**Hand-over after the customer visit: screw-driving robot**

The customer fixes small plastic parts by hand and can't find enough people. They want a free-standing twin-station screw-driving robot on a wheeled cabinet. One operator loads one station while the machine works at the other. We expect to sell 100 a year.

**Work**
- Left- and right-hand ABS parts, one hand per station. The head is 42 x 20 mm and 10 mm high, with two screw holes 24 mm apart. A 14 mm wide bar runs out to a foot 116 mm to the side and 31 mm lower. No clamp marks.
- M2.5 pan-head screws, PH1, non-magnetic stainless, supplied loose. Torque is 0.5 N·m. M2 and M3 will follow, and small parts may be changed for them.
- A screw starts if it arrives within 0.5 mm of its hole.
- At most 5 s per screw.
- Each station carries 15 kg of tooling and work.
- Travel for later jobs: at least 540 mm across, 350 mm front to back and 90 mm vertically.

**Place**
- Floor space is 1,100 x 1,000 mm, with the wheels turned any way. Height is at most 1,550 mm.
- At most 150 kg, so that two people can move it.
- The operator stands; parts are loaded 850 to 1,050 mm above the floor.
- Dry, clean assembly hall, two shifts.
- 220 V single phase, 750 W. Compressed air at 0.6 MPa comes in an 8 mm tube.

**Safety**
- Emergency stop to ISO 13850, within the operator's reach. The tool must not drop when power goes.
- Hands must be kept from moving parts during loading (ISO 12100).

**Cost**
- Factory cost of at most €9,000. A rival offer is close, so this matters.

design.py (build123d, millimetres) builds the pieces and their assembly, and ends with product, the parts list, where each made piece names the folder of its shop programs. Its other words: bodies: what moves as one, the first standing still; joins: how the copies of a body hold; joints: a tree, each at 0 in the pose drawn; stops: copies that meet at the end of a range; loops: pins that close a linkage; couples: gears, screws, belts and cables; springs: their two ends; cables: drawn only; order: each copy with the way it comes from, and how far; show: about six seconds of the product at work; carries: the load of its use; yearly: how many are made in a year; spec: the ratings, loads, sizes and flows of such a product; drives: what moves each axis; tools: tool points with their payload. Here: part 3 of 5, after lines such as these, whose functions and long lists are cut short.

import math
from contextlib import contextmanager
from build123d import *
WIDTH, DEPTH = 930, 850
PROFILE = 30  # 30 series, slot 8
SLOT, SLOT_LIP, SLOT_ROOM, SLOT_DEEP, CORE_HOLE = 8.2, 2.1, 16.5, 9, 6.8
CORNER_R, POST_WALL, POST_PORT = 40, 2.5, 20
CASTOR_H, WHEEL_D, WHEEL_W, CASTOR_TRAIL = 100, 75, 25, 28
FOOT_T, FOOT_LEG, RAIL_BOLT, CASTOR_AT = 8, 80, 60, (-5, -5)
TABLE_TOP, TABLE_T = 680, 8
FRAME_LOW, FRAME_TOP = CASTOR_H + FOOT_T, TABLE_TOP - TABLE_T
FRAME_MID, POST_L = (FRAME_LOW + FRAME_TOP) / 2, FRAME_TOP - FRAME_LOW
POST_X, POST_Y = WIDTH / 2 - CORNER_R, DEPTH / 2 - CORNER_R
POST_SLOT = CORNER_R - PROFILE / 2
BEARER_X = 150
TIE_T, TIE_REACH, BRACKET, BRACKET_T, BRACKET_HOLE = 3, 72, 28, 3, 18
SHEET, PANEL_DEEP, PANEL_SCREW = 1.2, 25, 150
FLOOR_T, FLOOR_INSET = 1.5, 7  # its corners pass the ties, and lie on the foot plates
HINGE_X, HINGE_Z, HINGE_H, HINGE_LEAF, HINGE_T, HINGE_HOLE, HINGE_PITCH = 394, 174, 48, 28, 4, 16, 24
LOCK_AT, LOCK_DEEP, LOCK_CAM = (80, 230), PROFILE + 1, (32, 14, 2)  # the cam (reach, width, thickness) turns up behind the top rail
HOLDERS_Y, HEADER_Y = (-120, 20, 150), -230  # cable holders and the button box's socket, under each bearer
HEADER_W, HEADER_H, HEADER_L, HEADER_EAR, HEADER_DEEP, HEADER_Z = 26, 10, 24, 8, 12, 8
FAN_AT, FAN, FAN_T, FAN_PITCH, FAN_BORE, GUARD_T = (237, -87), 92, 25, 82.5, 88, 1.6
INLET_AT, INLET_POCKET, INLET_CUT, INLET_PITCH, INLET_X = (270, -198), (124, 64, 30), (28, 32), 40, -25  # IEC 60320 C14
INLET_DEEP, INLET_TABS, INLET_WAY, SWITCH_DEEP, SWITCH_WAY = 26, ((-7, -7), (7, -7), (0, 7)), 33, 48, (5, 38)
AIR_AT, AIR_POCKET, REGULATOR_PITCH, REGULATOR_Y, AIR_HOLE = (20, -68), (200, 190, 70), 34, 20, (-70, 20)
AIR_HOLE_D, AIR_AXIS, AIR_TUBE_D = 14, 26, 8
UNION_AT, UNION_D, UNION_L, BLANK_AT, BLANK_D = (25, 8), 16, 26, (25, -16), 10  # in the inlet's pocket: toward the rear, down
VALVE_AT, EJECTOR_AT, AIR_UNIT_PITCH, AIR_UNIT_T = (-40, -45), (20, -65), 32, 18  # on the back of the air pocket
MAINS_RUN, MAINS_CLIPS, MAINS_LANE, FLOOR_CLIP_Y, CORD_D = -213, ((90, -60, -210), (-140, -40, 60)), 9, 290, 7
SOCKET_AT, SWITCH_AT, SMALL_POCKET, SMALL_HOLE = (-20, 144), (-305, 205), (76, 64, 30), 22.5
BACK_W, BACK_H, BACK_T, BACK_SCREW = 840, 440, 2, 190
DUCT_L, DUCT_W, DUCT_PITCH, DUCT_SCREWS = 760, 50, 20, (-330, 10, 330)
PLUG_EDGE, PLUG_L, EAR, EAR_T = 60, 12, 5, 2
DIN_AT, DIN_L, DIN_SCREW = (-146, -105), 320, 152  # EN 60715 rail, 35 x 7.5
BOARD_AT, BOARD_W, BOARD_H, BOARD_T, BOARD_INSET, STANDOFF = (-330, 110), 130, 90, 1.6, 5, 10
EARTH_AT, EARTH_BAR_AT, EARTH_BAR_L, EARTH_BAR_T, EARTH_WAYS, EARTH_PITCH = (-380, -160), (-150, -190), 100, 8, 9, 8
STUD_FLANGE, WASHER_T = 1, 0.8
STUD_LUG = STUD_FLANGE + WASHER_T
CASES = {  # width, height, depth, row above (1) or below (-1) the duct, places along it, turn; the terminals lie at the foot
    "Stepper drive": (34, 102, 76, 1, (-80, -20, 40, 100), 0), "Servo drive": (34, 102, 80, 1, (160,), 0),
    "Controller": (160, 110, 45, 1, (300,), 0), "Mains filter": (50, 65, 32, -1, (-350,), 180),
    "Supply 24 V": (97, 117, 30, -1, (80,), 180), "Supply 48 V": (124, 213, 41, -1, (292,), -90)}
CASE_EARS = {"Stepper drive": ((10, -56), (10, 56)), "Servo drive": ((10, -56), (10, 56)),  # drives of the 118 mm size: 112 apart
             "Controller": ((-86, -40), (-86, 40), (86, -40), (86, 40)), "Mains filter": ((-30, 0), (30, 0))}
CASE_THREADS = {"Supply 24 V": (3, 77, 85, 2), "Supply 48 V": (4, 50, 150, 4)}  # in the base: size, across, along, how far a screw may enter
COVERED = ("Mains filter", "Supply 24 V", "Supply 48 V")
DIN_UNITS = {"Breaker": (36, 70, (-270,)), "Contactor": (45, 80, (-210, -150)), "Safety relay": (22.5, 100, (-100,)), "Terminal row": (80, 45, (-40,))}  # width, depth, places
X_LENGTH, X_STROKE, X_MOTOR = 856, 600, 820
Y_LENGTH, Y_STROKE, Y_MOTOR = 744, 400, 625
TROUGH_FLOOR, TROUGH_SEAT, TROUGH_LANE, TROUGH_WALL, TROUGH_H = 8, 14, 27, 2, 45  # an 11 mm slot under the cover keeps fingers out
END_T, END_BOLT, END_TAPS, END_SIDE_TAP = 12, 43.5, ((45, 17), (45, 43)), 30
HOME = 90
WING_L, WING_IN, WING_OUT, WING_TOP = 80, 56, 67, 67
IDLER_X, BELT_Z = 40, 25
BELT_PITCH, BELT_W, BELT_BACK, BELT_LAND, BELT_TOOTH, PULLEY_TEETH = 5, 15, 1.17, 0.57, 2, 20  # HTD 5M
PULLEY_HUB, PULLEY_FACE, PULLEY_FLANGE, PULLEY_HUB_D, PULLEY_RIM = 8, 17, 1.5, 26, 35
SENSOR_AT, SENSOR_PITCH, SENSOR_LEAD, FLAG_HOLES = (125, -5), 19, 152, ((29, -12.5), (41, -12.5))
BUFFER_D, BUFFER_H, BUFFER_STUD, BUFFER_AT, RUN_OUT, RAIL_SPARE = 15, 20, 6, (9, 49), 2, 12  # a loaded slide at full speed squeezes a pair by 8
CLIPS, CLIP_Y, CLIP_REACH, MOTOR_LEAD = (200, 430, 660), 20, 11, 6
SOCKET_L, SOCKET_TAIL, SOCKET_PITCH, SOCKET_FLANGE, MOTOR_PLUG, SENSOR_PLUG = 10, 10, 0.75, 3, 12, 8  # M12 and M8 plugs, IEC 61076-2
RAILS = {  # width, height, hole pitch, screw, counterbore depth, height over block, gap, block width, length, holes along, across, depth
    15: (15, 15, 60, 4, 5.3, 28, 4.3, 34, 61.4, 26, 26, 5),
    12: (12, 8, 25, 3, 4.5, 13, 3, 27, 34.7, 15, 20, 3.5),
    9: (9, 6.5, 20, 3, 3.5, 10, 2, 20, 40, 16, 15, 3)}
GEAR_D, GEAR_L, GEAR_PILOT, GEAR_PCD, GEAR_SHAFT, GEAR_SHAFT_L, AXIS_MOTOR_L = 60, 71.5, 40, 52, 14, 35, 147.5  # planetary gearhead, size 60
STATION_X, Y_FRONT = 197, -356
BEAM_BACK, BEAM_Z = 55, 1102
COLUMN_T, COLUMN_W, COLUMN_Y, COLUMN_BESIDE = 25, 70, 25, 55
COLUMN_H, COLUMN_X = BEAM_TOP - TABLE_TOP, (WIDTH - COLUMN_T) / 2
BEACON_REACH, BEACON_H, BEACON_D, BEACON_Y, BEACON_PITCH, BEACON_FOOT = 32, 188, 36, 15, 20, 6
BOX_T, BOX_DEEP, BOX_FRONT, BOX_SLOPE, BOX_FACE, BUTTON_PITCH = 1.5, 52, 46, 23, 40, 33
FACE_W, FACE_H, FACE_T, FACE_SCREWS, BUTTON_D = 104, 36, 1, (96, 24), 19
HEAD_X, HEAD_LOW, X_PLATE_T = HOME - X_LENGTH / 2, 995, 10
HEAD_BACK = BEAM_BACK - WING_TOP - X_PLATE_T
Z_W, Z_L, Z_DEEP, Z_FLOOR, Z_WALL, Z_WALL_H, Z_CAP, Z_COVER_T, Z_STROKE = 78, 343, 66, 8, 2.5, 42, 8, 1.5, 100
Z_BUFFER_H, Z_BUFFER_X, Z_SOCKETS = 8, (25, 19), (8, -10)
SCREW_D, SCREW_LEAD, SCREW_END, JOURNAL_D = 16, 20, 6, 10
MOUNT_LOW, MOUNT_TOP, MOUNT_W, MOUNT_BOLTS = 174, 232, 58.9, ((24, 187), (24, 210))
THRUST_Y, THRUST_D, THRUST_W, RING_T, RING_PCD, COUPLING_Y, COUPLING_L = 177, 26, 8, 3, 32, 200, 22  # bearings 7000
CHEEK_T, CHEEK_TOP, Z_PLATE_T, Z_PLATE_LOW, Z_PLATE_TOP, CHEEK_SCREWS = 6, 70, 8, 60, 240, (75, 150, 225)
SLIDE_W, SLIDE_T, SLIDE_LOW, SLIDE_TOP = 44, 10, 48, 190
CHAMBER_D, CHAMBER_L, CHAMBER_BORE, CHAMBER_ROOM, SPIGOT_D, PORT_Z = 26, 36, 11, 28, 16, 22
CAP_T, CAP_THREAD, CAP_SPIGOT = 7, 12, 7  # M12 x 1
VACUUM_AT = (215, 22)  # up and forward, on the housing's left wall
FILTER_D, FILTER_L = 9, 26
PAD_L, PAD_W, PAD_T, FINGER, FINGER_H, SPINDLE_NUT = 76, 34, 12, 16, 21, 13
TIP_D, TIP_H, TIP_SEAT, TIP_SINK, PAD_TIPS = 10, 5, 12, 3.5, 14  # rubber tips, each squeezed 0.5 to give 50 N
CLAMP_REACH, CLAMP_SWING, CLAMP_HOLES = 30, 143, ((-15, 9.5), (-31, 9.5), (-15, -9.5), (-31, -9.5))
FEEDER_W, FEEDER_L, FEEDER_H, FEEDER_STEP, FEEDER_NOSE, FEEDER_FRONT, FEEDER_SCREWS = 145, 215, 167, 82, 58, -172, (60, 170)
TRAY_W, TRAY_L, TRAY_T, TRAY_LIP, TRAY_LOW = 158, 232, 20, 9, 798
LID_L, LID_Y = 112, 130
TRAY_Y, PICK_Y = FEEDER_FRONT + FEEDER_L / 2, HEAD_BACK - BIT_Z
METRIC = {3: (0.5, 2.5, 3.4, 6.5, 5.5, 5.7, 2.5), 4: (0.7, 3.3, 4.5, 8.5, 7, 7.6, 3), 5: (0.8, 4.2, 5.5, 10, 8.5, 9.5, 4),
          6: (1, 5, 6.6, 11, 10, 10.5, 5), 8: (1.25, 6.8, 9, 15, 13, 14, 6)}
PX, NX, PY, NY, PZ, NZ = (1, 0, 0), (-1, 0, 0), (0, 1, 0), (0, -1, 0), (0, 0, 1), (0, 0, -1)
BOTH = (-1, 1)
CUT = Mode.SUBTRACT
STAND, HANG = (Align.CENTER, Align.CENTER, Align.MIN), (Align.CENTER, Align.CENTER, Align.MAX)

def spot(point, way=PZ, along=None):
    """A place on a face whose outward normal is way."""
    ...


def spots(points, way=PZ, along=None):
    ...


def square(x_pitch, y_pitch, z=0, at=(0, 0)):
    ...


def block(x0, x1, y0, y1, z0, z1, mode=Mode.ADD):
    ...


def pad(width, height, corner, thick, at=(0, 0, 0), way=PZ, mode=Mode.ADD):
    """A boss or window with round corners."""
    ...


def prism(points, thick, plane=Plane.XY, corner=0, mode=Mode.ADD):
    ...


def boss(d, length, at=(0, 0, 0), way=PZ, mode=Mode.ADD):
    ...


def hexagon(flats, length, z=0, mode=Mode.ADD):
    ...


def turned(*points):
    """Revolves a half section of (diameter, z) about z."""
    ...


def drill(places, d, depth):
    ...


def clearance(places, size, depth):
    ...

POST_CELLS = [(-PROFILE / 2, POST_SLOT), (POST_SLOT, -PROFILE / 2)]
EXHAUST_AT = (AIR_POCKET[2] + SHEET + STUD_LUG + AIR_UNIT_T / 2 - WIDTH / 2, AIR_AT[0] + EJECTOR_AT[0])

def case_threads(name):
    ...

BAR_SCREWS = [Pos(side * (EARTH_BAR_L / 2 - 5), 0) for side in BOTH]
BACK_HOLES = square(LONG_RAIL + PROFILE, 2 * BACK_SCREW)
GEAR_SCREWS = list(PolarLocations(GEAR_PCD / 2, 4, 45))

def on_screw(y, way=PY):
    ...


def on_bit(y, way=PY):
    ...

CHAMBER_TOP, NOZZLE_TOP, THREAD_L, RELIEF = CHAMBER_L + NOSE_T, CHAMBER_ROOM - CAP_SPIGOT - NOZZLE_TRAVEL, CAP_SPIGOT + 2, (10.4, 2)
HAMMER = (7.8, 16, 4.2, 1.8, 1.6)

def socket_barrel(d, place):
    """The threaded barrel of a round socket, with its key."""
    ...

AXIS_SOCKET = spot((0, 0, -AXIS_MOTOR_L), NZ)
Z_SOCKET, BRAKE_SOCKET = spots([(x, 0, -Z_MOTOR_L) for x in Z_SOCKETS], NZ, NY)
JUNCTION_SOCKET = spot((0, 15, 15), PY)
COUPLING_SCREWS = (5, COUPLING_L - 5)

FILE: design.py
def make_door_lock():
    with BuildPart() as lock:
        add(make_panel_barrel(23, BUTTON_D, LOCK_DEEP - 0.2))
        block(-0.6, 0.6, -4, 4, -6, 2, CUT)  # keyway
        boss(8.1, 10, (0, 0, 0.2 - LOCK_DEEP), PZ, CUT)
    return lock.part


def make_lock_cam():  # drawn open, toward the hinge
    reach, width, thick = LOCK_CAM
    with BuildPart() as cam:
        pad(reach + width / 2, width, 6, thick, ((reach - width / 2) / 2, 0, -LOCK_DEEP), NZ)
        boss(8, 9, (0, 0, -LOCK_DEEP))
        boss(7, 3, (0, 0, -LOCK_DEEP - thick), NZ)  # its screw
    return cam.part


def make_grommet(hole, bore, wall):
    with BuildPart() as grommet:
        turned((bore, -2), (hole + 4, -2), (hole + 4, 0), (hole, 0), (hole, wall), (hole + 1.5, wall), (hole - 1, wall + 3), (bore, wall + 3))
    return grommet.part


def make_hole_plug():
    bore = BLANK_D - 2
    with BuildPart() as plug:
        turned((0, 1.5), (BLANK_D + 2, 1.5), (BLANK_D + 3, 0), (BLANK_D - 0.1, 0), (BLANK_D - 0.1, -SHEET), (BLANK_D + 0.7, -SHEET - 0.2), (bore + 0.8, -9), (bore, -9), (bore, 0), (0, 0))
        with Locations((0, 0, -0.5)), PolarLocations(0, 2, angular_range=180):
            Box(2 * BLANK_D, 1.4, 9, align=HANG, mode=CUT)  # four fingers
    return plug.part


# ---------------------------------------------------------------- bought: feeder, electrics and air

SEPARATOR_SCREWS = square(50, 28, FEEDER_STEP - 4, (0, 24))


def make_feeder_case():
    """Its origin is the middle of the front lower edge."""
    with BuildPart() as case:
        side = [(0, 0), (FEEDER_L, 0), (FEEDER_L, FEEDER_H), (FEEDER_NOSE + 6, FEEDER_H), (FEEDER_NOSE, FEEDER_STEP + 3), (0, FEEDER_STEP)]
        prism(side, FEEDER_W, Plane.YZ.offset(-FEEDER_W / 2), 4)
        pad(FEEDER_W - 14, LID_L, 3, 2, (0, LID_Y, FEEDER_H), NZ, CUT)  # the lid's seat
        pad(FEEDER_W - 22, LID_L - 8, 3, 90, (0, LID_Y, FEEDER_H), NZ, CUT)  # hopper
        block(-32, 32, 0, 45, FEEDER_STEP - 4, FEEDER_H, CUT)  # seat of the separator
        block(-13, 13, 30, 85, FEEDER_STEP - 4, FEEDER_STEP + 24, CUT)  # the track's mouth
        for x in (-26, 0, 26):
            boss(7, 1.5, (x, 0, 30), NY)
        for j in BOTH:
            for y, z in ((22, 12), (25, 72), (72, 125), (85, 160), (90, 12), (195, 160), (205, 30), (205, 125)):
                boss(5, 1, (j * FEEDER_W / 2, y, z), (j, 0, 0))
        drill(spots([(0, y, 0) for y in FEEDER_SCREWS], NZ), 4, 8)
        drill(spots(SEPARATOR_SCREWS), 3, 8)
    return case.part


def make_feeder_lid():
    with BuildPart() as lid:
        pad(FEEDER_W - 14, LID_L, 3, 2, (0, LID_Y, FEEDER_H), NZ)
    return lid.part


def make_feeder_knob():
    with BuildPart() as knob:
        boss(18, 3, (42, LID_Y + LID_L / 2 + 13, FEEDER_H))
        chamfer(knob.edges().sort_by(Axis.Z)[-1], 1.5)
    return knob.part


def make_feeder_display():
    lean = math.degrees(math.atan2(6, FEEDER_H - FEEDER_STEP - 3))
    face = Pos(40, FEEDER_NOSE, FEEDER_STEP + 3) * Rot(90 - lean, 0, 0) * Pos(0, 48)
    with BuildPart() as display:
        with Locations(face):
            Box(40, 32, 1.5, align=STAND)
            with Locations((0, 6, 1)):
                Box(32, 13, 1, align=STAND, mode=CUT)
            with Locations((0, -9)), GridLocations(12, 1, 3, 1):
                Cylinder(3.5, 2.3, align=STAND)
    return display.part


def make_feeder_separator():
    pick = PICK_Y - FEEDER_FRONT
    with BuildPart() as separator:
        block(-32, 32, -2, 45, FEEDER_STEP - 4, FEEDER_STEP)
        block(-13, 13, -2, 0, FEEDER_STEP - 36, FEEDER_STEP)  # sensor plate
        block(-4, 4, -2, 0, FEEDER_STEP - 26, FEEDER_STEP - 12, CUT)
        for x, z, _ in square(18, 12, 0, (0, FEEDER_STEP - 18)):
            boss(4, 1, (x, -2, z), NY)  # its screws
        boss(30, 2, (0, pick + 12, FEEDER_STEP))  # disc with four pockets
        drill([Pos(0, pick + 12, FEEDER_STEP + 2) * place for place in PolarLocations(12, 4)], 2.8, 5)
        block(-5, 5, 41, 170, FEEDER_STEP - 4, FEEDER_STEP + 2)  # track
        block(-1.4, 1.4, 41, 170, FEEDER_STEP - 2, FEEDER_STEP + 2, CUT)
        block(3, 12, 41, 56, FEEDER_STEP - 4, FEEDER_STEP + 22)  # hold-down strip and its post
        block(-4, 4, 41, 75, FEEDER_STEP + 4, FEEDER_STEP + 7)
        clearance(spots(SEPARATOR_SCREWS, NZ), 3, 4)
    return separator.part


def make_panel_barrel(bezel, barrel, length):
    with BuildPart() as body:
        turned((0, 2), (bezel - 2, 2), (bezel, 0.5), (bezel, 0), (barrel, 0), (barrel, -14), (barrel - 3, -14), (barrel - 3, -length), (0, -length))
    return body.part


def make_push_button():
    with BuildPart() as body:
        turned((0, -3.1), (14.7, -3.1), (14.7, 2), (20.4, 2), (22, 1.2), (22, 0), (BUTTON_D, 0), (BUTTON_D, -16), (BUTTON_D - 2, -16), (BUTTON_D - 2, -30), (0, -30))
        for x in (-4.75, 0, 4.75):  # tabs
            block(x - 0.25, x + 0.25, -1.4, 1.4, -37, -30)
        boss(1.2, 12, (-6, 0, -35), PX, CUT)
    return body.part


def make_push_button_cap():
    with BuildPart() as cap:
        boss(14.5, 2.8, (0, 0, -0.5))
        fillet(cap.edges().sort_by(Axis.Z)[-1], 0.25)
    return cap.part


def make_push_button_nut():
    with BuildPart() as nut:
        hexagon(22, 3, -5)
        boss(BUTTON_D + 0.08, 5, way=NZ, mode=CUT)
    return nut.part


def make_stop_body():
    with BuildPart() as body:
        add(make_panel_barrel(23, BUTTON_D, 30))
        boss(18, 8)
        boss(12.1, 8, mode=CUT)
    return body.part


def make_stop_head():
    with BuildPart() as head:
        boss(12, 8, (0, 0, 4))
        boss(27, 11, (0, 0, 12))
        fillet(head.edges().group_by(Axis.Z)[-1], 5)
    return head.part


def make_main_switch():
    with BuildPart() as switch:
        add(make_panel_barrel(28, 22, SWITCH_DEEP))
        pad(56, 56, 5, 4)
        drill([spot((0, 0, 4))], 6.1, 14)
    return switch.part


def make_main_switch_knob():
    with BuildPart() as knob:
        boss(6, 14, (0, 0, -9))
        boss(48, 7.8, (0, 0, 4.2))
        pad(10, 46, 4, 14, (0, 0, 12))
    return knob.part


def make_pendant_socket():
    with BuildPart() as socket:
        add(make_panel_barrel(27, 22, 22))
        boss(19, 8)
        boss(15, 10, (0, 0, -2), mode=CUT)
        with Locations((0, 0, -2)), PolarLocations(4.5, 7):
            Cylinder(0.6, 7, align=STAND)
    return socket.part


def make_mains_inlet():
    with BuildPart() as inlet:
        pad(50, 36, 6, 3)
        pad(INLET_CUT[0] - 0.6, INLET_CUT[1] - 0.6, 2, INLET_DEEP, way=NZ)
        pad(24, 16, 3, 17, (0, -5, 3), NZ, CUT)
        block(-11, 11, 7, 14, 3, 4)  # fuse drawer
        for x, y in INLET_TABS:
            block(x - 0.4, x + 0.4, y - 3.2, y + 3.2, -INLET_DEEP - 10, -INLET_DEEP)
        clearance(spots([(j * INLET_PITCH / 2, 0, 3) for j in BOTH]), 3, 3)
    return inlet.part


def make_inlet_boot():
    width, height = (size - 0.66 for size in INLET_CUT)
    with BuildPart() as boot:
        pad(width + 3, height + 3, 3.5, 38, (0, 0, -6), NZ)
        pad(width, height, 2, 36.5, (0, 0, -6), NZ, CUT)
        boss(CORD_D, width, (*INLET_TABS[0], -INLET_WAY), NX, CUT)
        boss(3, 20, (*INLET_TABS[2], -INLET_WAY), NZ, CUT)
    return boot.part


def make_switch_shroud():
    x, deep = SWITCH_WAY
    with BuildPart() as shroud:
        turned((18.94, -15), (22, -15), (22, -22), (34, -26), (34, -SWITCH_DEEP - 4), (0, -SWITCH_DEEP - 4), (0, -SWITCH_DEEP - 2.5), (31, -SWITCH_DEEP - 2.5), (31, -27), (18.94, -23))
        for side in BOTH:
            boss(CORD_D, 20, (side * x, 0, -deep), PY, CUT)
    return shroud.part


def make_mains_clip():  # for two cables that run along x
    with BuildPart() as clip:
        block(-6, 6, -MAINS_LANE, MAINS_LANE, 0, 3)
        for side in BOTH:
            boss(CORD_D + 2, 12, (-6, side * MAINS_LANE, CORD_D / 2 + 1), PX)
            boss(CORD_D, 12, (-6, side * MAINS_LANE, CORD_D / 2 + 1), PX, CUT)
        clearance([spot((0, 0, 3))], 4, 3)
        boss(6, STUD_FLANGE + 0.2, mode=CUT)
    return clip.part


def plug_end(d, beyond=0):
    """Where the cable leaves an angled plug."""
    return 2 * d + 6 + beyond, 0, SOCKET_L + d


def make_angled_plug(d):  # its origin is the foot of its socket's barrel
    reach, _, high = plug_end(d)
    with BuildPart() as plug:
        turned((d, 3), (d + 2.5, 3), (d + 2.5, SOCKET_L + 4), (d + 1, SOCKET_L + 4), (d + 1, high + d / 2), (0, high + d / 2), (0, SOCKET_L), (d, SOCKET_L))
        boss(d - 1, reach, (0, 0, high), PX)
    return plug.part


def make_sensor_socket():
    with BuildPart() as socket:
        hexagon(13, SOCKET_FLANGE)
        boss(SOCKET_TAIL, TROUGH_FLOOR, way=NZ)
        socket_barrel(SENSOR_PLUG, Pos(0, 0, SOCKET_FLANGE))
    return socket.part


def make_button_socket():  # it opens toward -x
    top = HEADER_Z + HEADER_H / 2 + 1.5
    with BuildPart() as socket:
        block(0, HEADER_L, -HEADER_W / 2 - 1.5, HEADER_W / 2 + 1.5, 0, top)
        pad(HEADER_W + 0.2, HEADER_H + 0.2, 1, HEADER_DEEP, (0, 0, HEADER_Z), PX, CUT)
        block(0, HEADER_DEEP, 6, 8, 0, HEADER_Z - HEADER_H / 2 + 1)  # key
        prism([(1, top), (5, top), (5, top + 0.8)], 6, Plane.XZ.offset(-3))  # barb
        block(HEADER_L, HEADER_L + 2 * HEADER_EAR, -HEADER_EAR, HEADER_EAR, 0, 2)
        clearance([spot((HEADER_L + HEADER_EAR, 0, 2))], 4, 2)
    return socket.part


def make_button_plug():
    top = HEADER_Z + HEADER_H / 2 + 1.6
    with BuildPart() as plug:
        pad(HEADER_W, HEADER_H, 1, 2 * HEADER_DEEP, (-HEADER_DEEP, 0, HEADER_Z), PX)
        block(-1, HEADER_DEEP, 5.9, 8.1, 0, HEADER_Z - HEADER_H / 2 + 1.1, CUT)
        prism([(-12, HEADER_Z), (-10, HEADER_Z), (-10, top + 1), (5.05, top + 1), (5.05, top), (6, top), (8, top + 2.2), (-12, top + 2.2)], 6, Plane.XZ.offset(-3))  # latch
    return plug.part


def make_mains_plug():
    with BuildPart() as plug:
        pad(24.06, 16.06, 3, 42, (0, -5, -14))
        boss(12, 22, (0, -5, 28))
    return plug.part


def make_wall_plug():
    with BuildPart() as plug:
        pad(36, 34, 10, 22)
        boss(13, 22, (0, -17, 11), NY)
        for x, y, angle in ((0, 10.3, 0), (-6.85, -4, 30), (6.85, -4, -30)):  # GB 1002 blades
            with Locations(Pos(x, y, 22) * Rot(0, 0, angle)):
                Box(1.5, 6.4, 18, align=STAND)
    return plug.part


def make_cable_clip():
    r = MOTOR_LEAD / 2
    with BuildPart() as clip:
        block(-5, 5, -5, CLIP_REACH, 0, 2)
        boss(MOTOR_LEAD + 2, 10, (-5, CLIP_REACH, r + 1), PX)
        boss(MOTOR_LEAD, 10, (-5, CLIP_REACH, r + 1), PX, CUT)
        clearance([spot((0, 0, 2))], 4, 2)
    return clip.part


def make_cable_holder():  # its barbs snap into a slot that runs along x
    leg = SLOT / 2 - 0.05
    with BuildPart() as holder:
        pad(42, 15, 3, 10, (-5, 0, 7.5), PX)
        pad(38, 11, 1, 10, (-5, 0, 7.5), PX, CUT)
        barb = [(leg, 1), (leg, -SLOT_LIP - 0.05), (leg + 0.6, -SLOT_LIP - 0.05), (leg, -6), (leg - 1.2, -6), (leg - 1.2, 1)]
        for side in BOTH:
            prism([(side * y, z) for y, z in barb], 10, Plane.YZ.offset(-5))
    return holder.part


def make_fan_frame():
    with BuildPart() as frame:
        pad(FAN, FAN, 5, FAN_T)
        boss(FAN_BORE, FAN_T, mode=CUT)
        for angle in (45, 135):
            with Locations(Pos(0, 0, FAN_T) * Rot(0, 0, angle)):
                Box(FAN_BORE + 2, 4, 3, align=HANG)
        boss(34, 3, (0, 0, FAN_T), NZ)
        boss(6, 18, (0, 0, FAN_T), NZ)
        clearance(spots(square(FAN_PITCH, FAN_PITCH, FAN_T)), 4, FAN_T)
    return frame.part


def make_fan_rotor():
    with BuildPart() as rotor:
        boss(34, 18.9, (0, 0, 3))
        with PolarLocations(28, 7), Locations(Pos(0, 0, 12) * Rot(35, 0, 0)):
            Box(28, 22, 1.2)
        boss(6.05, 16, (0, 0, 6.5), mode=CUT)
    return rotor.part


def make_fan_guard():
    with BuildPart() as guard:
        with BuildSketch():
            for r in range(44, 8, -7):
                Circle(r + GUARD_T / 2)
                Circle(r - GUARD_T / 2, mode=CUT)
            for angle in (45, 135):
                Rectangle(FAN_PITCH * math.sqrt(2), 2, rotation=angle)
            with GridLocations(FAN_PITCH, FAN_PITCH, 2, 2):
                Circle(4.5)
                Circle(2.25, mode=CUT)
        extrude(amount=GUARD_T)
    return guard.part


def make_regulator():
    """Its bracket lies on z = 0; the bowl hangs toward +y, and air comes in from +x."""
    with BuildPart() as regulator:
        block(-22, 22, -18, 18, 0, 46)
        boss(30, 42, (0, -18, AIR_AXIS), NY)  # knob
        boss(34, 58, (0, 18, AIR_AXIS), PY)  # filter bowl
        boss(9, 14, (0, 76, AIR_AXIS), PY)  # drain
        boss(15, 119, (-43, 0, AIR_AXIS), PX)  # the sleeve valve's core, and a G1/4 push-in fitting at each end
        boss(AIR_TUBE_D, 119, (-43, 0, AIR_AXIS), PX, CUT)
        drill([spot((0, 0, 46))], 10, 20)  # M10 x 1 for the gauge
        drill(spots([(j * REGULATOR_PITCH / 2, 0, 0) for j in BOTH], NZ), 4, 9)
    return regulator.part


def make_regulator_sleeve():
    with BuildPart() as sleeve:
        boss(26, 28, (28, 0, AIR_AXIS), PX)
        chamfer(sleeve.edges().filter_by(GeomType.CIRCLE), 2)
        boss(15, 28, (28, 0, AIR_AXIS), PX, CUT)
    return sleeve.part


def make_air_union():
    with BuildPart() as union:
        hexagon(19, 5)
        turned((0, 14), (14, 14), (14, 5), (UNION_D, 0), (UNION_D, -16), (14, -16), (14, -UNION_L), (0, -UNION_L))
        drill([spot((0, 0, 14))], AIR_TUBE_D, 14 + UNION_L)
    return union.part


def make_regulator_gauge():
    with BuildPart() as gauge:
        turned((0, 38), (10, 38), (10, 46), (14, 46), (14, 50), (42, 50), (42, 67), (38, 67), (38, 65), (0, 65))
    return gauge.part


AIR_STUDS = [Pos(0, side * AIR_UNIT_PITCH / 2) for side in BOTH]


def make_air_valve():
    with BuildPart() as valve:
        block(-13.5, 13.5, -24, 24, 0, AIR_UNIT_T)
        block(-11, 11, 24, 71, 0, AIR_UNIT_T)  # coil
        block(-9, 9, 40, 64, AIR_UNIT_T, 40)  # plug
        clearance([place * Pos(0, 0, AIR_UNIT_T) for place in AIR_STUDS], 4, AIR_UNIT_T)
        boss(12, 14, (0, 0, AIR_UNIT_T))
        boss(12, 10, (13.5, 0, AIR_UNIT_T / 2), PX)
    return valve.part


def make_ejector():
    with BuildPart() as ejector:
        block(-9, 9, -30, 30, 0, AIR_UNIT_T)
        boss(14, 35, (0, -30, AIR_UNIT_T / 2), NY)  # closed silencer with a push-in exhaust port
        boss(12, 10, (-9, 20, AIR_UNIT_T / 2), NX)
        boss(13, 14, (0, 0, AIR_UNIT_T))  # vacuum port
        clearance([place * Pos(0, 0, AIR_UNIT_T) for place in AIR_STUDS], 4, AIR_UNIT_T)
    return ejector.part


def make_vacuum_filter():
    with BuildPart() as cartridge:
        turned((2, 0), (6, 0), (FILTER_D, 5), (FILTER_D, FILTER_L - 5), (6, FILTER_L), (2, FILTER_L))
    return cartridge.part


def make_vacuum_switch():
    with BuildPart() as switch:
        pad(48, 30, 3, 2)
        pad(30, 30, 3, 30)
        block(-9, 9, -15, -14.5, 6, 26, CUT)  # display
        socket_barrel(SENSOR_PLUG, JUNCTION_SOCKET)
        clearance(spots([(j * 20, 0, 2) for j in BOTH]), 3, 2)
    return switch.part


def make_vacuum_fitting():
    with BuildPart() as fitting:
        hexagon(10, 5)
        turned((0, -4), (5, -4), (5, 0), (9.5, 0), (9.5, 16.7), (0, 16.7))
        boss(2, 21, (0, 0, -4), mode=CUT)
        boss(4, 13, (0, 0, 4), mode=CUT)
    return fitting.part


def make_beacon_stem():
    with BuildPart() as stem:
        pad(BEACON_REACH + 22, 32, 4, BEACON_FOOT, (BEACON_REACH / 2, 0, 0))
        boss(14, 90, (BEACON_REACH, 0, 0))
        boss(BEACON_D, 48, (BEACON_REACH, 0, 90))
        clearance(spots([(0, j * BEACON_PITCH / 2, BEACON_FOOT) for j in BOTH]), 4, BEACON_FOOT)
    return stem.part


def make_beacon_lens():
    with BuildPart() as lens:
        boss(BEACON_D, 50, (BEACON_REACH, 0, BEACON_H), NZ)
        fillet(lens.edges().group_by(Axis.Z)[-1], 4)
    return lens.part

def make_case(name):
    width, height, depth = CASES[name][:3]
    with BuildPart() as case:
        pad(width, height, 1.5, depth)
        if name in CASE_THREADS:
            drill(spots(case_threads(name), NZ), CASE_THREADS[name][0], CASE_THREADS[name][3] + 1)
        elif "drive" in name:
            pad(width, height + 16, 1.5, EAR_T)  # the heat sink's foot, with an open slot at each end
            for x, y in CASE_EARS[name]:
                pad(METRIC[4][2], 2 * EAR + METRIC[4][2], 2, EAR_T, (x, y + math.copysign(EAR, y), 0), mode=CUT)
        else:
            x, y = CASE_EARS[name][-1]
            pad(2 * (x + EAR), 2 * (y + 2 * EAR), 2, EAR_T)
            clearance(spots([(*ear, EAR_T) for ear in CASE_EARS[name]]), 4, EAR_T)
        with Locations((0, height / 4, depth)), GridLocations(6, 1, int(width / 6) - 1, 1):
            Box(2.5, height / 3, 4, mode=CUT)  # vents
    return case.part


def make_case_plug(name):
    width, height, depth = CASES[name][:3]
    left, right, top = 3 - width / 2, 5 if "drive" in name else width / 2 - 3, depth - 1.5 * (name in COVERED)
    with BuildPart() as plug:
        block(left, right, -height / 2 - PLUG_L, -height / 2, 6, top)
        with Locations(((left + right) / 2, -height / 2 - PLUG_L / 2, top)), GridLocations(5, 1, int((right - left) / 5) - 1, 1):
            Cylinder(1.6, 2, mode=CUT)  # terminal screws
    return plug.part


def make_terminal_cover(name):  # over the mains terminals
    width, height, depth = CASES[name][:3]
    with BuildPart() as cover:
        block(-width / 2, width / 2, -height / 2 - PLUG_L - 4, -height / 2, depth - 1.5, depth)
    return cover.part


def make_din_rail():
    side = [(13.5, 0), (13.5, 6.5), (17.5, 6.5), (17.5, 7.5), (12.5, 7.5), (12.5, 1)]
    with BuildPart() as rail:
        prism(side + [(-y, z) for y, z in side[::-1]], DIN_L, Plane.YZ.offset(-DIN_L / 2))
        clearance(spots([(j * DIN_SCREW, 0, 1) for j in BOTH]), 4, 1)
    return rail.part


def make_din_unit(name):
    width, depth, _ = DIN_UNITS[name]
    side = [(17.55, 7.5), (17.55, 6.45), (17, 6.45), (18, 4), (19.2, 4), (19.2, 16), (20.2, 16), (20.2, 4), (45, 4), (45, max(depth - 20, 43)), (22, max(depth - 20, 43)), (22, depth)]
    with BuildPart() as unit:
        prism(side + [(-y, z) for y, z in side[::-1]], width, Plane.YZ.offset(-width / 2))
        with Locations((0, 0, max(depth - 20, 43))), GridLocations(9, 68, int(width / 9), 2):
            Cylinder(2.5, 6, mode=CUT)  # terminal screws
    return unit.part


def make_wire_duct():
    with BuildPart() as duct:
        Box(DUCT_L, DUCT_W, DUCT_W, align=STAND)
        block(-DUCT_L, DUCT_L, 1.5 - DUCT_W / 2, DUCT_W / 2 - 1.5, 2, DUCT_W, CUT)
        with Locations((0, 0, 8)), GridLocations(DUCT_PITCH, 1, DUCT_L // DUCT_PITCH - 1, 1):
            Box(12, DUCT_W, DUCT_W, align=STAND, mode=CUT)
        with Locations(*[(0, side * DUCT_W / 2, DUCT_W - 3.5) for side in BOTH]):
            Box(DUCT_L, 1.1, 3, mode=CUT)  # the lid's barbs
        clearance(spots([(x, 0, 2) for x in DUCT_SCREWS]), 4, 2)
    return duct.part


def make_wire_duct_lid():
    half = DUCT_W / 2
    side = [(half + 1.2, DUCT_W + 1.2), (half + 1.2, DUCT_W - 5), (half, DUCT_W - 5), (half - 0.5, DUCT_W - 2), (half, DUCT_W - 2), (half, DUCT_W)]
    with BuildPart() as lid:
        prism(side + [(-y, z) for y, z in side[::-1]], DUCT_L, Plane.YZ.offset(-DUCT_L / 2))
    return lid.part


def make_earth_bar():
    with BuildPart() as bar:
        Box(EARTH_BAR_L, EARTH_BAR_T, EARTH_BAR_T, align=STAND)
        clearance([place * Pos(0, 0, EARTH_BAR_T) for place in BAR_SCREWS], 4, EARTH_BAR_T)
        with Locations((0, 0, EARTH_BAR_T / 2)), GridLocations(EARTH_PITCH, 1, EARTH_WAYS, 1):
            Cylinder(2.5, EARTH_BAR_T - 1, align=STAND)  # terminal screws
            Cylinder(1.3, EARTH_BAR_T, rotation=(90, 0, 0), mode=CUT)
    return bar.part


def make_earth_lug():
    with BuildPart() as lug:
        pad(8, 20, 3, 1, (0, -6, 0))
        boss(5, 8, (0, -8, 2.6), NY)
        clearance([spot((0, 0, 1))], 4, 1)
    return lug.part


# ---------------------------------------------------------------- list of pieces

PLATE, EXTRUDED, BENT, STEEL, GALVANISED, STAINLESS, ACETAL = ("aluminium 6061-T6", "aluminium 6063-T6", "aluminium 5052-H32", "steel DC01",
                                                               "galvanised steel DX51D", "stainless steel 304", "acetal (POM)")
GREY_PAINT, BLUE, RED, BLACK, WHITE = "#d3d7d6 paint", "#1f66d6 plastic", "#d8283c plastic", "black plastic", "#f0efec paint"
MADE = [
    (EXTRUDED, "aluminium", "Corner post, Long rail, Side rail, Bridge rail, X beam, Y trough, X cover, Y cover, Z housing, Upright"),
    ("PVC", "#2a8fe0 plastic", "Long strip, Side strip, Post strip, Middle strip, Short strip"),
    ("mild steel S235", "zinc steel", "Foot plate, Corner tie, Belt grip"),
    (GALVANISED, "zinc steel", "Floor, Backplate"),
    (STEEL, GREY_PAINT, "Left panel, Right panel, Rear panel, Inlet pocket, Air pocket, Small pocket, Left door, Right door, Hinge backing, Cable riser"),
    (STAINLESS, "stainless steel", "Rating plate, Button plate, Home flag, Thrust ring, Bit holder, Chain bracket"),
    ("stainless steel 420", "stainless steel", "Nozzle"),
    (STAINLESS, "#f5c518 paint", "Stop background"),
    ("stainless spring steel 301", "stainless steel", "Left band, Right band"),
    (PLATE, "#d9dfe0 paint", "Table"),
    (PLATE, "aluminium", "End plate, Stop bridge, Saddle, Belt carrier, Idler fork, Idler spacer, Left column, Right column, X plate, Z foot cap, Z top cap, "
     "Z motor mount, Nut block, Z cheek, Z plate, Spring seat, Float slide, Motor shelf, Nose shelf, Fixture base, Fixture deck, Clamp riser, Outrigger"),
    (PLATE, "#2648b8 anodised aluminium", "Vacuum chamber, Chamber cap"),
    (BENT, "aluminium", "Button box, Z cover"),
    ("spring steel", "blackened steel", "Float spring, Nozzle spring"),
    (ACETAL, BLUE, "Left nest, Right nest, Pressure pad, Clamp finger, Feeder tray, Feeder leg"),
    (ACETAL, BLACK, "Band keeper"),
    ("FR4", "green plastic", "Interface board")]
PIECES = {name: {"folder": name.lower().replace(" ", "_"), "material": material, "finish": finish} for material, finish, names in MADE for name in names.split(", ")}


def thread(d, start, end, male=False, pitch=None):
    return {"male": male, "d": d, "pitch": pitch or METRIC[d][0], "from": list(start), "to": list(end)}


def tapped(d, points, depth):
    return [thread(d, (x, y, z), (x, y, z - depth)) for x, y, z in points]


def barrel_thread(d, place):
    return thread(d, place.position, (place * Pos(0, 0, SOCKET_L)).position, True, 1)


def buy(sold_as, *parts):
    """parts: (piece, material, finish, grams) and, if it has any, its threads."""
    for name, material, finish, grams, *threads in parts:
        PIECES[name] = {"bought": sold_as, "material": material, "finish": finish, "grams": grams, **({"threads": threads} if threads else {})}


PIECES["Vacuum chamber"]["threads"] = [thread(CAP_THREAD, (0, 0, 0), (0, 0, THREAD_L), pitch=1)]
PIECES["Chamber cap"]["threads"] = [thread(CAP_THREAD, (0, 0, 2), (0, 0, CAP_SPIGOT), True, 1)]
for size, sold_as, block_grams, rails in ((15, "15, standard, 11.4 kN", 180, (("X rail", 1125), ("Y rail", 835))),
                                          (12, "miniature 12, standard, 2.84 kN", 34, (("Float rail", 98),)), (9, "miniature 9, long, 2.55 kN", 26, (("Z rail", 55),))):
    buy(f"profile rail and carriage {sold_as}", *[(name, "bearing steel", "ground steel", grams) for name, grams in rails],
        (f"Carriage {size}", "bearing steel", "ground steel", block_grams, *tapped(RAILS[size][3], square(*RAILS[size][9:11], RAILS[size][5]), RAILS[size][11])))
buy("closed-loop stepper gear motor NEMA 23, 1.2 N m, 48 V 3 A, 1000-line encoder, with 3:1 planetary gearhead, keyed shaft 14 x 35, 400 N radial",
    ("Axis motor", "steel", "black paint", 1950, *tapped(5, [place.position for place in GEAR_SCREWS], 10), barrel_thread(MOTOR_PLUG, AXIS_SOCKET)), ("Axis motor shaft", "steel", "ground steel", 80))
buy("closed-loop stepper motor NEMA 23, 1.2 N m, 48 V 3 A, with 24 V power-off brake and encoder",
    ("Z motor", "steel", "black paint", 1100, barrel_thread(MOTOR_PLUG, Z_SOCKET), barrel_thread(SENSOR_PLUG, BRAKE_SOCKET)), ("Z motor shaft", "steel", "ground steel", 20))
buy("servo motor 57 mm, 48 V 200 W, 0.64 N m, with encoder", ("Spindle motor", "aluminium", "aluminium", 720), ("Spindle encoder", "PA6", BLACK, 80), ("Spindle motor shaft", "steel", "ground steel", 20))
buy("timing pulley HTD 5M, 20 teeth, 15 mm belt, bore 14 with keyway", ("Pulley", "aluminium 6061", "aluminium", 35, thread(4, (0, GEAR_SHAFT / 2, PULLEY_HUB / 2), (0, PULLEY_HUB_D / 2, PULLEY_HUB / 2))))
buy("toothed idler pulley HTD 5M, 20 teeth, 15 mm belt, bored 19", ("Idler", "aluminium 6061", "aluminium", 22))
for name, motor in (("X belt", X_MOTOR), ("Y belt", Y_MOTOR)):
    length = 2 * (motor - IDLER_X) + BELT_PITCH * PULLEY_TEETH
    buy(f"timing belt round-tooth 5 mm, 15 wide, endless, {length} long", (name, "rubber", "black rubber", round(length / 19)))
    PIECES[name]["flexible"] = True
buy(f"ball screw and nut 16 x 20, thread {THRUST_Y - SCREW_END} long", ("Ball screw", "bearing steel", "bright steel", 260, thread(JOURNAL_D, (0, 0, 15), (0, 0, 22), True, 1)), ("Ball nut", "bearing steel", "grey steel", 230))
buy("angular contact ball bearing 7000, 10 x 26 x 8", ("Thrust inner ring", "bearing steel", "ground steel", 6), ("Thrust outer ring", "bearing steel", "ground steel", 13))
buy("flexible coupling 8 x 8, 25 x 22", ("Coupling", "aluminium", "aluminium", 24, *[thread(4, (0, -4, z), (0, -12.5, z)) for z in COUPLING_SCREWS]))
buy("sintered bush 4 x 7 x 12", ("Bit bush", "sintered bronze", "bronze", 2))
buy("screwdriver bit PH1, 4 x 150", ("Bit", "tool steel", "grey steel", 14))
buy("shoulder screw 5 x 50, M4, 12.9", ("Guide screw", "steel", "blackened steel", 10, thread(4, (0, 0, SLIDE_TOP - Z_PLATE_TOP), (0, 0, SLIDE_TOP - Z_PLATE_TOP - 8), True)))
for name, d, high, shore, grams in (("Buffer", BUFFER_D, BUFFER_H, 70, 4), ("Z buffer", BUFFER_D, Z_BUFFER_H, 70, 1.5), ("Clamp tip", TIP_D, TIP_H, 55, 0.4)):
    buy(f"rubber buffer {d} x {high}, {shore} Shore A, M4 stud", (name, "rubber", "black rubber", grams), (f"{name} stud", "steel", "zinc steel", d / 8, thread(4, (0, 0, 0), (0, 0, -BUFFER_STUD), True)))
buy("slotted optical sensor 24 V, 5 mm slot", ("Home sensor", "PC", BLACK, 5))
buy("inductive proximity sensor 24 V, 8 x 8 x 23, range 2.5 on steel", ("Proximity sensor", "PBT", BLACK, 5))
buy("drag chain 22 x 36 inside, pitch 33, R64", ("Chain link", "PA6", BLACK, 9), ("Chain end", "PA6", BLACK, 9))
buy("cast corner bracket 28 x 28 for profile 30", ("Corner bracket", "aluminium", "aluminium", 18))
buy("horizontal toggle clamp 270 N, M4 spindle", ("Clamp base", "steel", "zinc steel", 22), ("Clamp handle", "steel", "zinc steel", 8), ("Clamp grip", "PVC", RED, 3), ("Clamp link", "steel", "zinc steel", 2.6),
    ("Clamp arm", "steel", "zinc steel", 15, thread(4, (CLAMP_REACH, 0, 4), (CLAMP_REACH, 0, SPINDLE_NUT), True)))
for name, hand in (("Workpiece", "left"), ("Right workpiece", "right")):
    buy(f"customer's plastic workpiece, {hand} hand", (name, "ABS", BLACK, 36))
    PIECES[name]["prop"] = True
buy("swivel castor 75 x 25, M12 x 15, brake, 100 kg", ("Castor head", "steel", "zinc steel", 69, thread(12, (0, 0, 0), (0, 0, 15), True, 1.75)),
    ("Castor fork", "steel", "#e6e2d4 paint", 156), ("Castor wheel", "PA6", "#dcdcd0 plastic", 101))
buy("butt hinge 48 x 56 for profile 30, zinc alloy", ("Hinge frame leaf", "zinc", "zinc steel", 38), ("Hinge door leaf", "zinc", "zinc steel", 34))
buy("flush pull 47 x 101, snap-in", ("Door pull", "ABS", BLACK, 16))
buy("magnetic catch for profile 30, 4 kg", ("Door catch", "PA6", BLACK, 35))
buy("rubber grommet for a 46 mm hole", ("Grommet", "rubber", "black rubber", 4))
buy("rubber grommet for a 14 mm hole", ("Tube grommet", "rubber", "black rubber", 1))
buy("rubber grommet for an 8 mm hole", ("Small grommet", "rubber", "black rubber", 0.5))
buy("hole plug 10 mm, flat head 13", ("Hole plug", "PA6", BLACK, 0.5))
buy("screw feeder with disc separator, M2 to M3, 24 V 10 W", ("Feeder case", "steel", WHITE, 2900, *tapped(4, [(0, y, 0) for y in FEEDER_SCREWS], -8), *tapped(3, SEPARATOR_SCREWS, 8)),
    ("Feeder lid", "acrylic", "#3a3036 plastic", 35), ("Feeder knob", "ABS", BLACK, 1), ("Feeder display", "PC", "#4a525c plastic", 10), ("Feeder separator", "stainless steel", "stainless steel", 200))
BARREL_19, BARREL_22 = (thread(d, (0, 0, 0), (0, 0, -14), True, 1) for d in (BUTTON_D, 22))
buy("panel push button 19 mm, momentary, flush, 5 A", ("Push button", STAINLESS, "stainless steel", 21.6, thread(BUTTON_D, (0, 0, 0), (0, 0, -16), True, 1)),
    ("Push button cap", STAINLESS, "stainless steel", 3.6), ("Push button nut", "nickel brass", "nickel", 4.2, thread(BUTTON_D, (0, 0, -2), (0, 0, -5), pitch=1)))
buy("emergency stop button 19 mm, 27 mm head, twist release, 2 NC", ("Stop body", "stainless steel", "stainless steel", 28, BARREL_19), ("Stop head", "aluminium", "#c8203c paint", 12))
buy("key cam lock M19 x 1, 31 long, quarter turn, 32 mm cam", ("Door lock", "zinc", "chrome", 45, BARREL_19), ("Lock cam", "steel", "zinc steel", 13))
buy("rotary main switch 230 V 16 A, 2-pole, 22 mm hole", ("Main switch", "PA6", "#e8a23a plastic", 90, BARREL_22), ("Main switch knob", "PA6", RED, 15))
buy("circular connector, 7-pin panel socket for the teach pendant", ("Pendant socket", "zinc", BLACK, 25, BARREL_22))
for d in (UNION_D, BUTTON_D, 22):
    buy(f"hex lock nut M{d}x1, 2.5 high", (f"Lock nut M{d}", "brass", "nickel", 3, thread(d, (0, 0, 0), (0, 0, 2.5), pitch=1)))
buy("IEC appliance inlet C14, 10 A, with fuse, screwed", ("Mains inlet", "PA6", BLACK, 18))
buy("IEC C13 plug of the mains cord, 230 V 10 A", ("Mains plug", "PVC", BLACK, 30))
buy("three-pin wall plug of the mains cord, 230 V 10 A", ("Wall plug", "PVC", BLACK, 40))
buy("nylon loop clip for a 6 mm cable, M4", ("Cable clip", "PA6", BLACK, 1))
buy("snap-in cable holder for slot 8", ("Cable holder", "PA6", BLACK, 3))
buy("nylon twin saddle clip for two 7 mm cables, M4", ("Mains clip", "PA6", BLACK, 1.5))
buy("insulating boot for a C14 inlet", ("Inlet boot", "PVC", BLACK, 11))
buy("insulating boot for a 19 mm contact block", ("Switch shroud", "PVC", BLACK, 9))
for name, d, sold_as, grams in (("Motor plug", MOTOR_PLUG, "M12 Y, 4 poles of 6 A and 4 for signals", 16), ("Sensor plug", SENSOR_PLUG, "M8 B, 5 poles, 3 A", 6)):
    buy(f"moulded cable plug {sold_as}, angled", (name, "PA6", BLACK, grams, thread(d, (0, 0, 3), (0, 0, SOCKET_L), pitch=1)))
buy("panel socket M8 B, 5 poles, M10 x 0.75 tail", ("Sensor socket", "brass", "nickel", 9, thread(SOCKET_TAIL, (0, 0, 0), (0, 0, -TROUGH_FLOOR), True, SOCKET_PITCH), barrel_thread(SENSOR_PLUG, Pos(0, 0, SOCKET_FLANGE))))
buy("wire-to-wire socket, 8 poles, keyed, with a foot", ("Button socket", "PA6", "#e8e6dc plastic", 8))
buy("wire-to-wire plug, 8 poles, keyed and latched", ("Button plug", "PA6", "#e8e6dc plastic", 6))
buy("axial fan 92 x 92 x 25, 24 V 3 W", ("Fan frame", "PBT", BLACK, 60), ("Fan rotor", "PBT", BLACK, 35))
buy("wire finger guard 92", ("Fan guard", "steel", "chrome", 22))
buy("air filter regulator G1/4 with gauge and sleeve valve, 10 bar", ("Regulator", "aluminium", "black paint", 320, *tapped(4, [(j * REGULATOR_PITCH / 2, 0, 0) for j in BOTH], -9), thread(10, (0, 0, 46), (0, 0, 36), pitch=1)),
    ("Regulator gauge", "steel", WHITE, 50, thread(10, (0, 0, 46), (0, 0, 38), True, 1)), ("Regulator sleeve", "aluminium", "#1a78c8 anodised aluminium", 25))
buy("push-in bulkhead union for 8 mm tube, M16 x 1, 10 bar", ("Air union", "brass", "nickel", 40, thread(UNION_D, (0, 0, 0), (0, 0, -16), True, 1)))
buy("pneumatic solenoid valve 3/2, G1/8, 24 V DC 3 W, with push-in fittings", ("Air valve", "aluminium", "aluminium", 130))
buy("vacuum ejector with silencer and ported exhaust, 0.7 mm nozzle", ("Ejector", "PBT", BLACK, 50))
buy("in-line vacuum filter for 4 mm tube", ("Vacuum filter", "PC", RED, 2))
buy("digital vacuum sensor 24 V, with bracket and sensor junction", ("Vacuum sensor", "PC", "#6c747c plastic", 60, barrel_thread(SENSOR_PLUG, JUNCTION_SOCKET)))
buy("push-in pneumatic fitting M5, 4 mm tube, straight, 10 bar", ("Vacuum fitting", "brass", "nickel", 6, thread(5, (0, 0, 0), (0, 0, -4), True)))
buy("signal tower lamp, red, 24 V 2 W, on a foot", ("Beacon stem", "aluminium", WHITE, 130), ("Beacon lens", "PC", "#e8402e plastic", 30))
for name, sold_as, finish, grams in (("Stepper drive", "closed-loop stepper drive 48 V 6 A", "black paint", 280), ("Servo drive", "servo drive 48 V 20 A peak", "#30343a paint", 350),
                                     ("Controller", "motion controller, 4 axes and spindle, 24 V 10 W", "#40464e paint", 600), ("Mains filter", "mains filter 230 V 10 A", "zinc steel", 200),
                                     ("Supply 24 V", "enclosed power supply 24 V 108 W, 4.5 A", "aluminium", 340), ("Supply 48 V", "enclosed power supply 48 V 600 W, 12.5 A", "aluminium", 950)):
    base = tapped(CASE_THREADS[name][0], case_threads(name), -CASE_THREADS[name][3]) if name in CASE_THREADS else []
    buy(sold_as, (name, "aluminium", finish, grams, *base), (f"{name} terminals", "PA6", "#2f9e55 plastic", 25), *[(f"{name} cover", "PC", "clear", 3)] * (name in COVERED))
for name, sold_as, finish, grams in (("Breaker", "circuit breaker 230 V C10, 2-pole", WHITE, 220), ("Contactor", "contactor 230 V AC 25 A, with mirror contact, coil 24 V DC", "#8a9096 plastic", 350),
                                     ("Safety relay", "safety relay 24 V, two channels, monitored reset and feedback loop, 4 NO + 1 NC", "#e8c62a plastic", 190), ("Terminal row", "terminal blocks 2.5 mm2, row of 15", "#9aa0a6 plastic", 130)):
    buy(f"{sold_as}, for DIN rail", (name, "PA6", finish, grams))
buy("DIN rail 35 x 7.5", ("DIN rail", "steel", "zinc steel", 90))
buy("slotted wire duct 50 x 50", ("Wire duct", "PVC", "#9aa0a6 plastic", 170), ("Wire duct lid", "PVC", "#9aa0a6 plastic", 75))
buy("ring terminal M4, for the earth wire", ("Earth lug", "copper", "tin", 1))
buy("brass earth bar, 9 ways", ("Earth bar", "brass", "brass", 52))
for name, length, grams in (("Earth stud", 10, 0.9), ("Clip stud", 10, 0.9), ("Long stud", 30, 2.5)):
    buy(f"weld stud M4 x {length}, ISO 13918 PT, steel 4.8, {'copper plated' if name == 'Earth stud' else 'bright'}",
        (name, "mild steel S235", "copper plated steel" if name == "Earth stud" else "bright steel", grams, thread(4, (0, 0, 2), (0, 0, length), True)))
for size, grams in ((4, 3.9), (5, 3.6), (6, 3.2)):
    buy(f"spring-loaded hammer nut for profile 30, slot 8, M{size}, steel", (f"Hammer nut M{size}", "mild steel", "zinc steel", grams, thread(size, (0, 0, HAMMER[4]), (0, 0, -HAMMER[2]))))
buy("large or penny washer ISO7093 M5, 15 x 1, zinc steel", ("Large washer M5", "mild steel", "zinc steel", 1.21))
PIECES.update({"Idler inner ring": {"bought": "BEARING 698"}, "Idler outer ring": {"bought": "BEARING 698"}, "Journal nut": {"bought": "ISO4035 M10x1"},
               "Castor nut": {"bought": "ISO4035 M12"}, "Clinch nut": {"bought": "CLINCH M4"}, "Standoff": {"bought": "STANDOFF M3x12"},
               **{f"Nut M{size}": {"bought": f"ISO10511 M{size}"} for size in (3, 4, 5, 6)}, **{f"Washer M{size}": {"bought": f"ISO7089 M{size}"} for size in (4, 6)},
               **{f"Dowel {size}": {"bought": f"ISO2338 {size}"} for size in ("6x16", "6x20", "6x24", "6x30", "8x32")}})
SCREW_STANDARDS = {"Cap": "ISO4762", "Button": "ISO7380", "Flat": "ISO10642", "Set": "ISO4026", "Hex": "ISO4017"}


# ---------------------------------------------------------------- assembly, written in the order in which it is built

# Set screws, the journal nut and all screws into metal on the modules, head and fixtures go in with medium threadlocker.
PLACES, BODIES, JOINS, JOINTS, STOPS, COUPLES, LOOPS, DRIVES, SPRINGS, ORDER = {}, {"frame": []}, [], [], [], [], [], [], [], []
BENCH = [ORDER]


def point(place, local=(0, 0, 0)):
    return [round(v, 3) + 0 for v in (place * Pos(*local)).position]


def heading(place, way=PZ):
    return [round(v, 6) + 0 for v in (place * Pos(*way)).position - place.position]


def copy(piece, place, body="frame"):
    PLACES.setdefault(piece, []).append(place)
    name = f"{piece}-{len(PLACES[piece])}"
    BODIES.setdefault(body, []).append(name)
    return name


def step(names, way, travel, **more):
    BENCH[-1].append({"put": names, "from": list(way), "travel": travel, **more})
    return names


def fit(piece, places, way=PZ, travel=60, body="frame"):
    """Copies of one piece, each coming in from its own way."""
    places, names, batches = places if isinstance(places, list) else [places], [], {}
    for place in places:
        names.append(copy(piece, place, body))
        batches.setdefault(tuple(heading(place, way)), []).append(names[-1])
    for direction, batch in batches.items():
        step(batch, direction, travel)
    return names


def unit(pieces, place, way=PZ, travel=60, body="frame"):
    """The parts of one bought unit; a part that moves is (piece, body)."""
    return step([copy(p, place, body) if isinstance(p, str) else copy(p[0], place, p[1]) for p in pieces], heading(place, way), travel)


def screws(kind, size, length, frame, places, lift=0, body="frame"):
    piece = f"{kind} screw M{size}x{length}"
    PIECES[piece] = {"bought": f"{SCREW_STANDARDS[kind]} M{size}x{length}", "finish": "zinc steel"}
    return fit(piece, [frame * place * Pos(0, 0, lift) for place in places], travel=length + 15, body=body)


def hammer_nuts(frame, seats, size=5, body="frame"):
    for place in (frame * seat for seat in seats):
        step([copy(f"Hammer nut M{size}", place * Pos(0, 0, -SLOT_LIP), body)], heading(place), 15, turn={"at": point(place), "axis": heading(place), "angle": 90})


@contextmanager
def aside(name, way=PZ, travel=100, **more):
    """A group that is built on the bench and then put in."""
    BENCH.append([])
    yield
    steps = BENCH.pop()
    BENCH[-1].append({"group": name, "steps": steps})
    step([f"@{name}"], way, travel, **more)


def join(kind, first, second):
    JOINS.append([first, second, kind])


def joint(name, kind, on, moves, place, way=PZ, **more):
    JOINTS.append({"name": name, "type": kind, "on": on, "moves": moves, "at": point(place), "axis": heading(place, way), **more})


def stop(name, at, first, second):
    STOPS.append({"joint": name, "at": at, "between": [first, second]})


WORLD, TABLE = Pos(0, 0, 0), Pos(0, 0, TABLE_TOP)
CORNERS = [Pos(i * POST_X, j * POST_Y) * Rot(0, 0, 90 * k) for k, (i, j) in enumerate(((1, 1), (-1, 1), (-1, -1), (1, -1)))]
LEFT, RIGHT, REAR = spot((-WIDTH / 2, 0, FRAME_MID), PX, PY), spot((WIDTH / 2, 0, FRAME_MID), NX, NY), spot((0, DEPTH / 2, FRAME_MID), NY)
BACK = spot((0, DEPTH / 2 - PROFILE - BACK_T, FRAME_MID), NY)
BEAM = spot((-X_LENGTH / 2, BEAM_BACK, BEAM_Z), NY)
HEAD = spot((HEAD_X, HEAD_BACK, HEAD_LOW), NY)
COLUMNS = [Pos(side * COLUMN_X, COLUMN_Y, TABLE_TOP) * Rot(0, 0, 90 + 90 * side) for side in BOTH]
STATIONS = {"y1": -1, "y2": 1}
BUTTON_NAMES = {"y1": ("left start", "pause", "reset"), "y2": ("right start", "home", "emergency stop")}
RAIL_LEVELS = (FRAME_LOW + PROFILE / 2, FRAME_TOP - PROFILE / 2)
BOARD = BACK * Pos(*BOARD_AT, STANDOFF)
CHAMBER = HEAD * on_bit(SLIDE_LOW - CHAMBER_L)
VACUUM_PORT = CHAMBER * spot((CHAMBER_D / 2 - 1.5, 0, PORT_Z), PX)
WALL_PLUG = Pos(-WIDTH / 2 + 60, DEPTH / 2 + 120) * Rot(0, 0, -60)
FEEDER = Pos(0, FEEDER_FRONT, TRAY_LOW + TRAY_T)


def pocket_floor(at, sizes):
    return LEFT * Pos(*at, sizes[2]) * Rot(180, 0, 0)


INLET = pocket_floor(INLET_AT, INLET_POCKET) * Pos(INLET_X, 0)
REGULATOR = pocket_floor(AIR_AT, AIR_POCKET) * Pos(0, -REGULATOR_Y)
SWITCH, SOCKET = pocket_floor(SWITCH_AT, SMALL_POCKET), pocket_floor(SOCKET_AT, SMALL_POCKET)
UNION, EXHAUST = pocket_floor(INLET_AT, INLET_POCKET) * Pos(*UNION_AT), spot((*EXHAUST_AT, FRAME_LOW + FLOOR_T))
VALVE, EJECTOR = (LEFT * Pos(*AIR_AT, AIR_POCKET[2] + SHEET + STUD_LUG) * Pos(*at) for at in (VALVE_AT, EJECTOR_AT))
VACUUM_SENSOR, Z_MOTOR = HEAD * spot((-Z_W / 2, *VACUUM_AT), NX), HEAD * on_screw(MOUNT_TOP, NY)
FILTER = HEAD * spot((78, 128, 180), (-0.3, -1, -0.3), (1, 0, -1))


# Each painted panel and door has an earth stud, masked from the paint; its lug points down, on the rear panel sideways. The frame has a lug on a post
EARTH_STUDS = {"Left door": spot((24 - HINGE_X, SHEET - DEPTH / 2, FRAME_MID - 8), PY, NX), "Left panel": LEFT * Pos(160, -110, SHEET), "Rear panel": REAR * Pos(-30, -232, SHEET) * Rot(0, 0, -90),
               "Right panel": RIGHT * Pos(-160, -170, SHEET), "Right door": spot((HINGE_X - 20, SHEET - DEPTH / 2, FRAME_MID), PY, NX)}
FRAME_EARTH, EARTH_BAR = BACK * spot((BACK_HOLES[0][0], -240, -BACK_T), PZ, PY), BACK * Pos(*EARTH_BAR_AT)


def earth_stud(piece, body="frame"):
    place = EARTH_STUDS[piece]
    join("weld", f"{piece}-1", *fit("Earth stud", place, travel=30, body=body))  # stud weld
    for part, z in (("Washer M4", STUD_FLANGE), ("Earth lug", STUD_LUG), ("Nut M4", STUD_LUG + 1)):
        fit(part, place * Pos(0, 0, z), travel=30, body=body)


def station(side):
    return spot((side * STATION_X, Y_FRONT, TABLE_TOP), PZ, PY)


def lead_way(side):
    """How a motor's plug points: along the beam (side 0) toward the riser, or toward the cabinet's middle."""
    return Rot(0, 0, 90 * side if side else 180)


def home_socket(at, side):
    return at * spot((SENSOR_LEAD, SENSOR_AT[1], -SOCKET_FLANGE), NZ, PX if side else NX)


def motor_socket(at, motor, side):
    return at * Pos(motor, 0) * lead_way(side) * AXIS_SOCKET


def header(side):
    return spot((side * BEARER_X, HEADER_Y, FRAME_TOP - PROFILE), NZ, PY)


def button_box(side):
    return Pos(side * STATION_X, Y_FRONT - END_T - BOX_DEEP, TABLE_TOP)


def fixture(side):
    return Pos(side * STATION_X, Y_FRONT + HOME, TABLE_TOP + WING_TOP)


def corner_seats(corner, arm):
    """Where a corner's foot plate and tie are screwed to the rails along its x (arm 0) or its y (arm 1), and where the tie is screwed to the post."""
    inner, top = CORNER_R - PROFILE, RAIL_LEVELS[1]
    if arm:
        return [corner * spot((POST_SLOT, -RAIL_BOLT, FRAME_LOW), NZ, PY), corner * spot((inner, -RAIL_BOLT, top), NX), corner * spot((inner, -PROFILE / 2, top), NX, PZ)]
    return [corner * spot((-RAIL_BOLT, POST_SLOT, FRAME_LOW), NZ), corner * spot((-RAIL_BOLT, inner, top), NY), corner * spot((-PROFILE / 2, inner, top), NY, PZ)]


def build_leg(k):
    corner = CORNERS[k]
    with aside(f"leg {k + 1}", heading(corner, PY)):
        post, = fit("Corner post", corner * Pos(0, 0, FRAME_LOW))
        for face in (corner * spot((-PROFILE / 2, CORNER_R, FRAME_MID), PY, PZ), corner * spot((CORNER_R, -PROFILE / 2, FRAME_MID), PX, PZ)):
            beyond = (POST_L + HINGE_H) / 4 + HINGE_Z / 2
            for strip, z in [("Middle strip", 0), ("Short strip", -beyond), ("Short strip", beyond)] if heading(face) == list(NY) else [("Post strip", 0)]:
                join("snap", post, *fit(strip, face * Pos(z, 0), travel=20))
        fit("Foot plate", corner * Pos(0, 0, CASTOR_H), NZ)
        screws("Flat", 8, 25, corner, spots([(x, y, CASTOR_H) for x, y in POST_CELLS], NZ))
        seats = [corner_seats(corner, arm)[2] for arm in (0, 1)]
        hammer_nuts(WORLD, seats)
        fit("Corner tie", corner * Pos(0, 0, RAIL_LEVELS[1]))
        screws("Button", 5, 10, WORLD, seats, TIE_T)
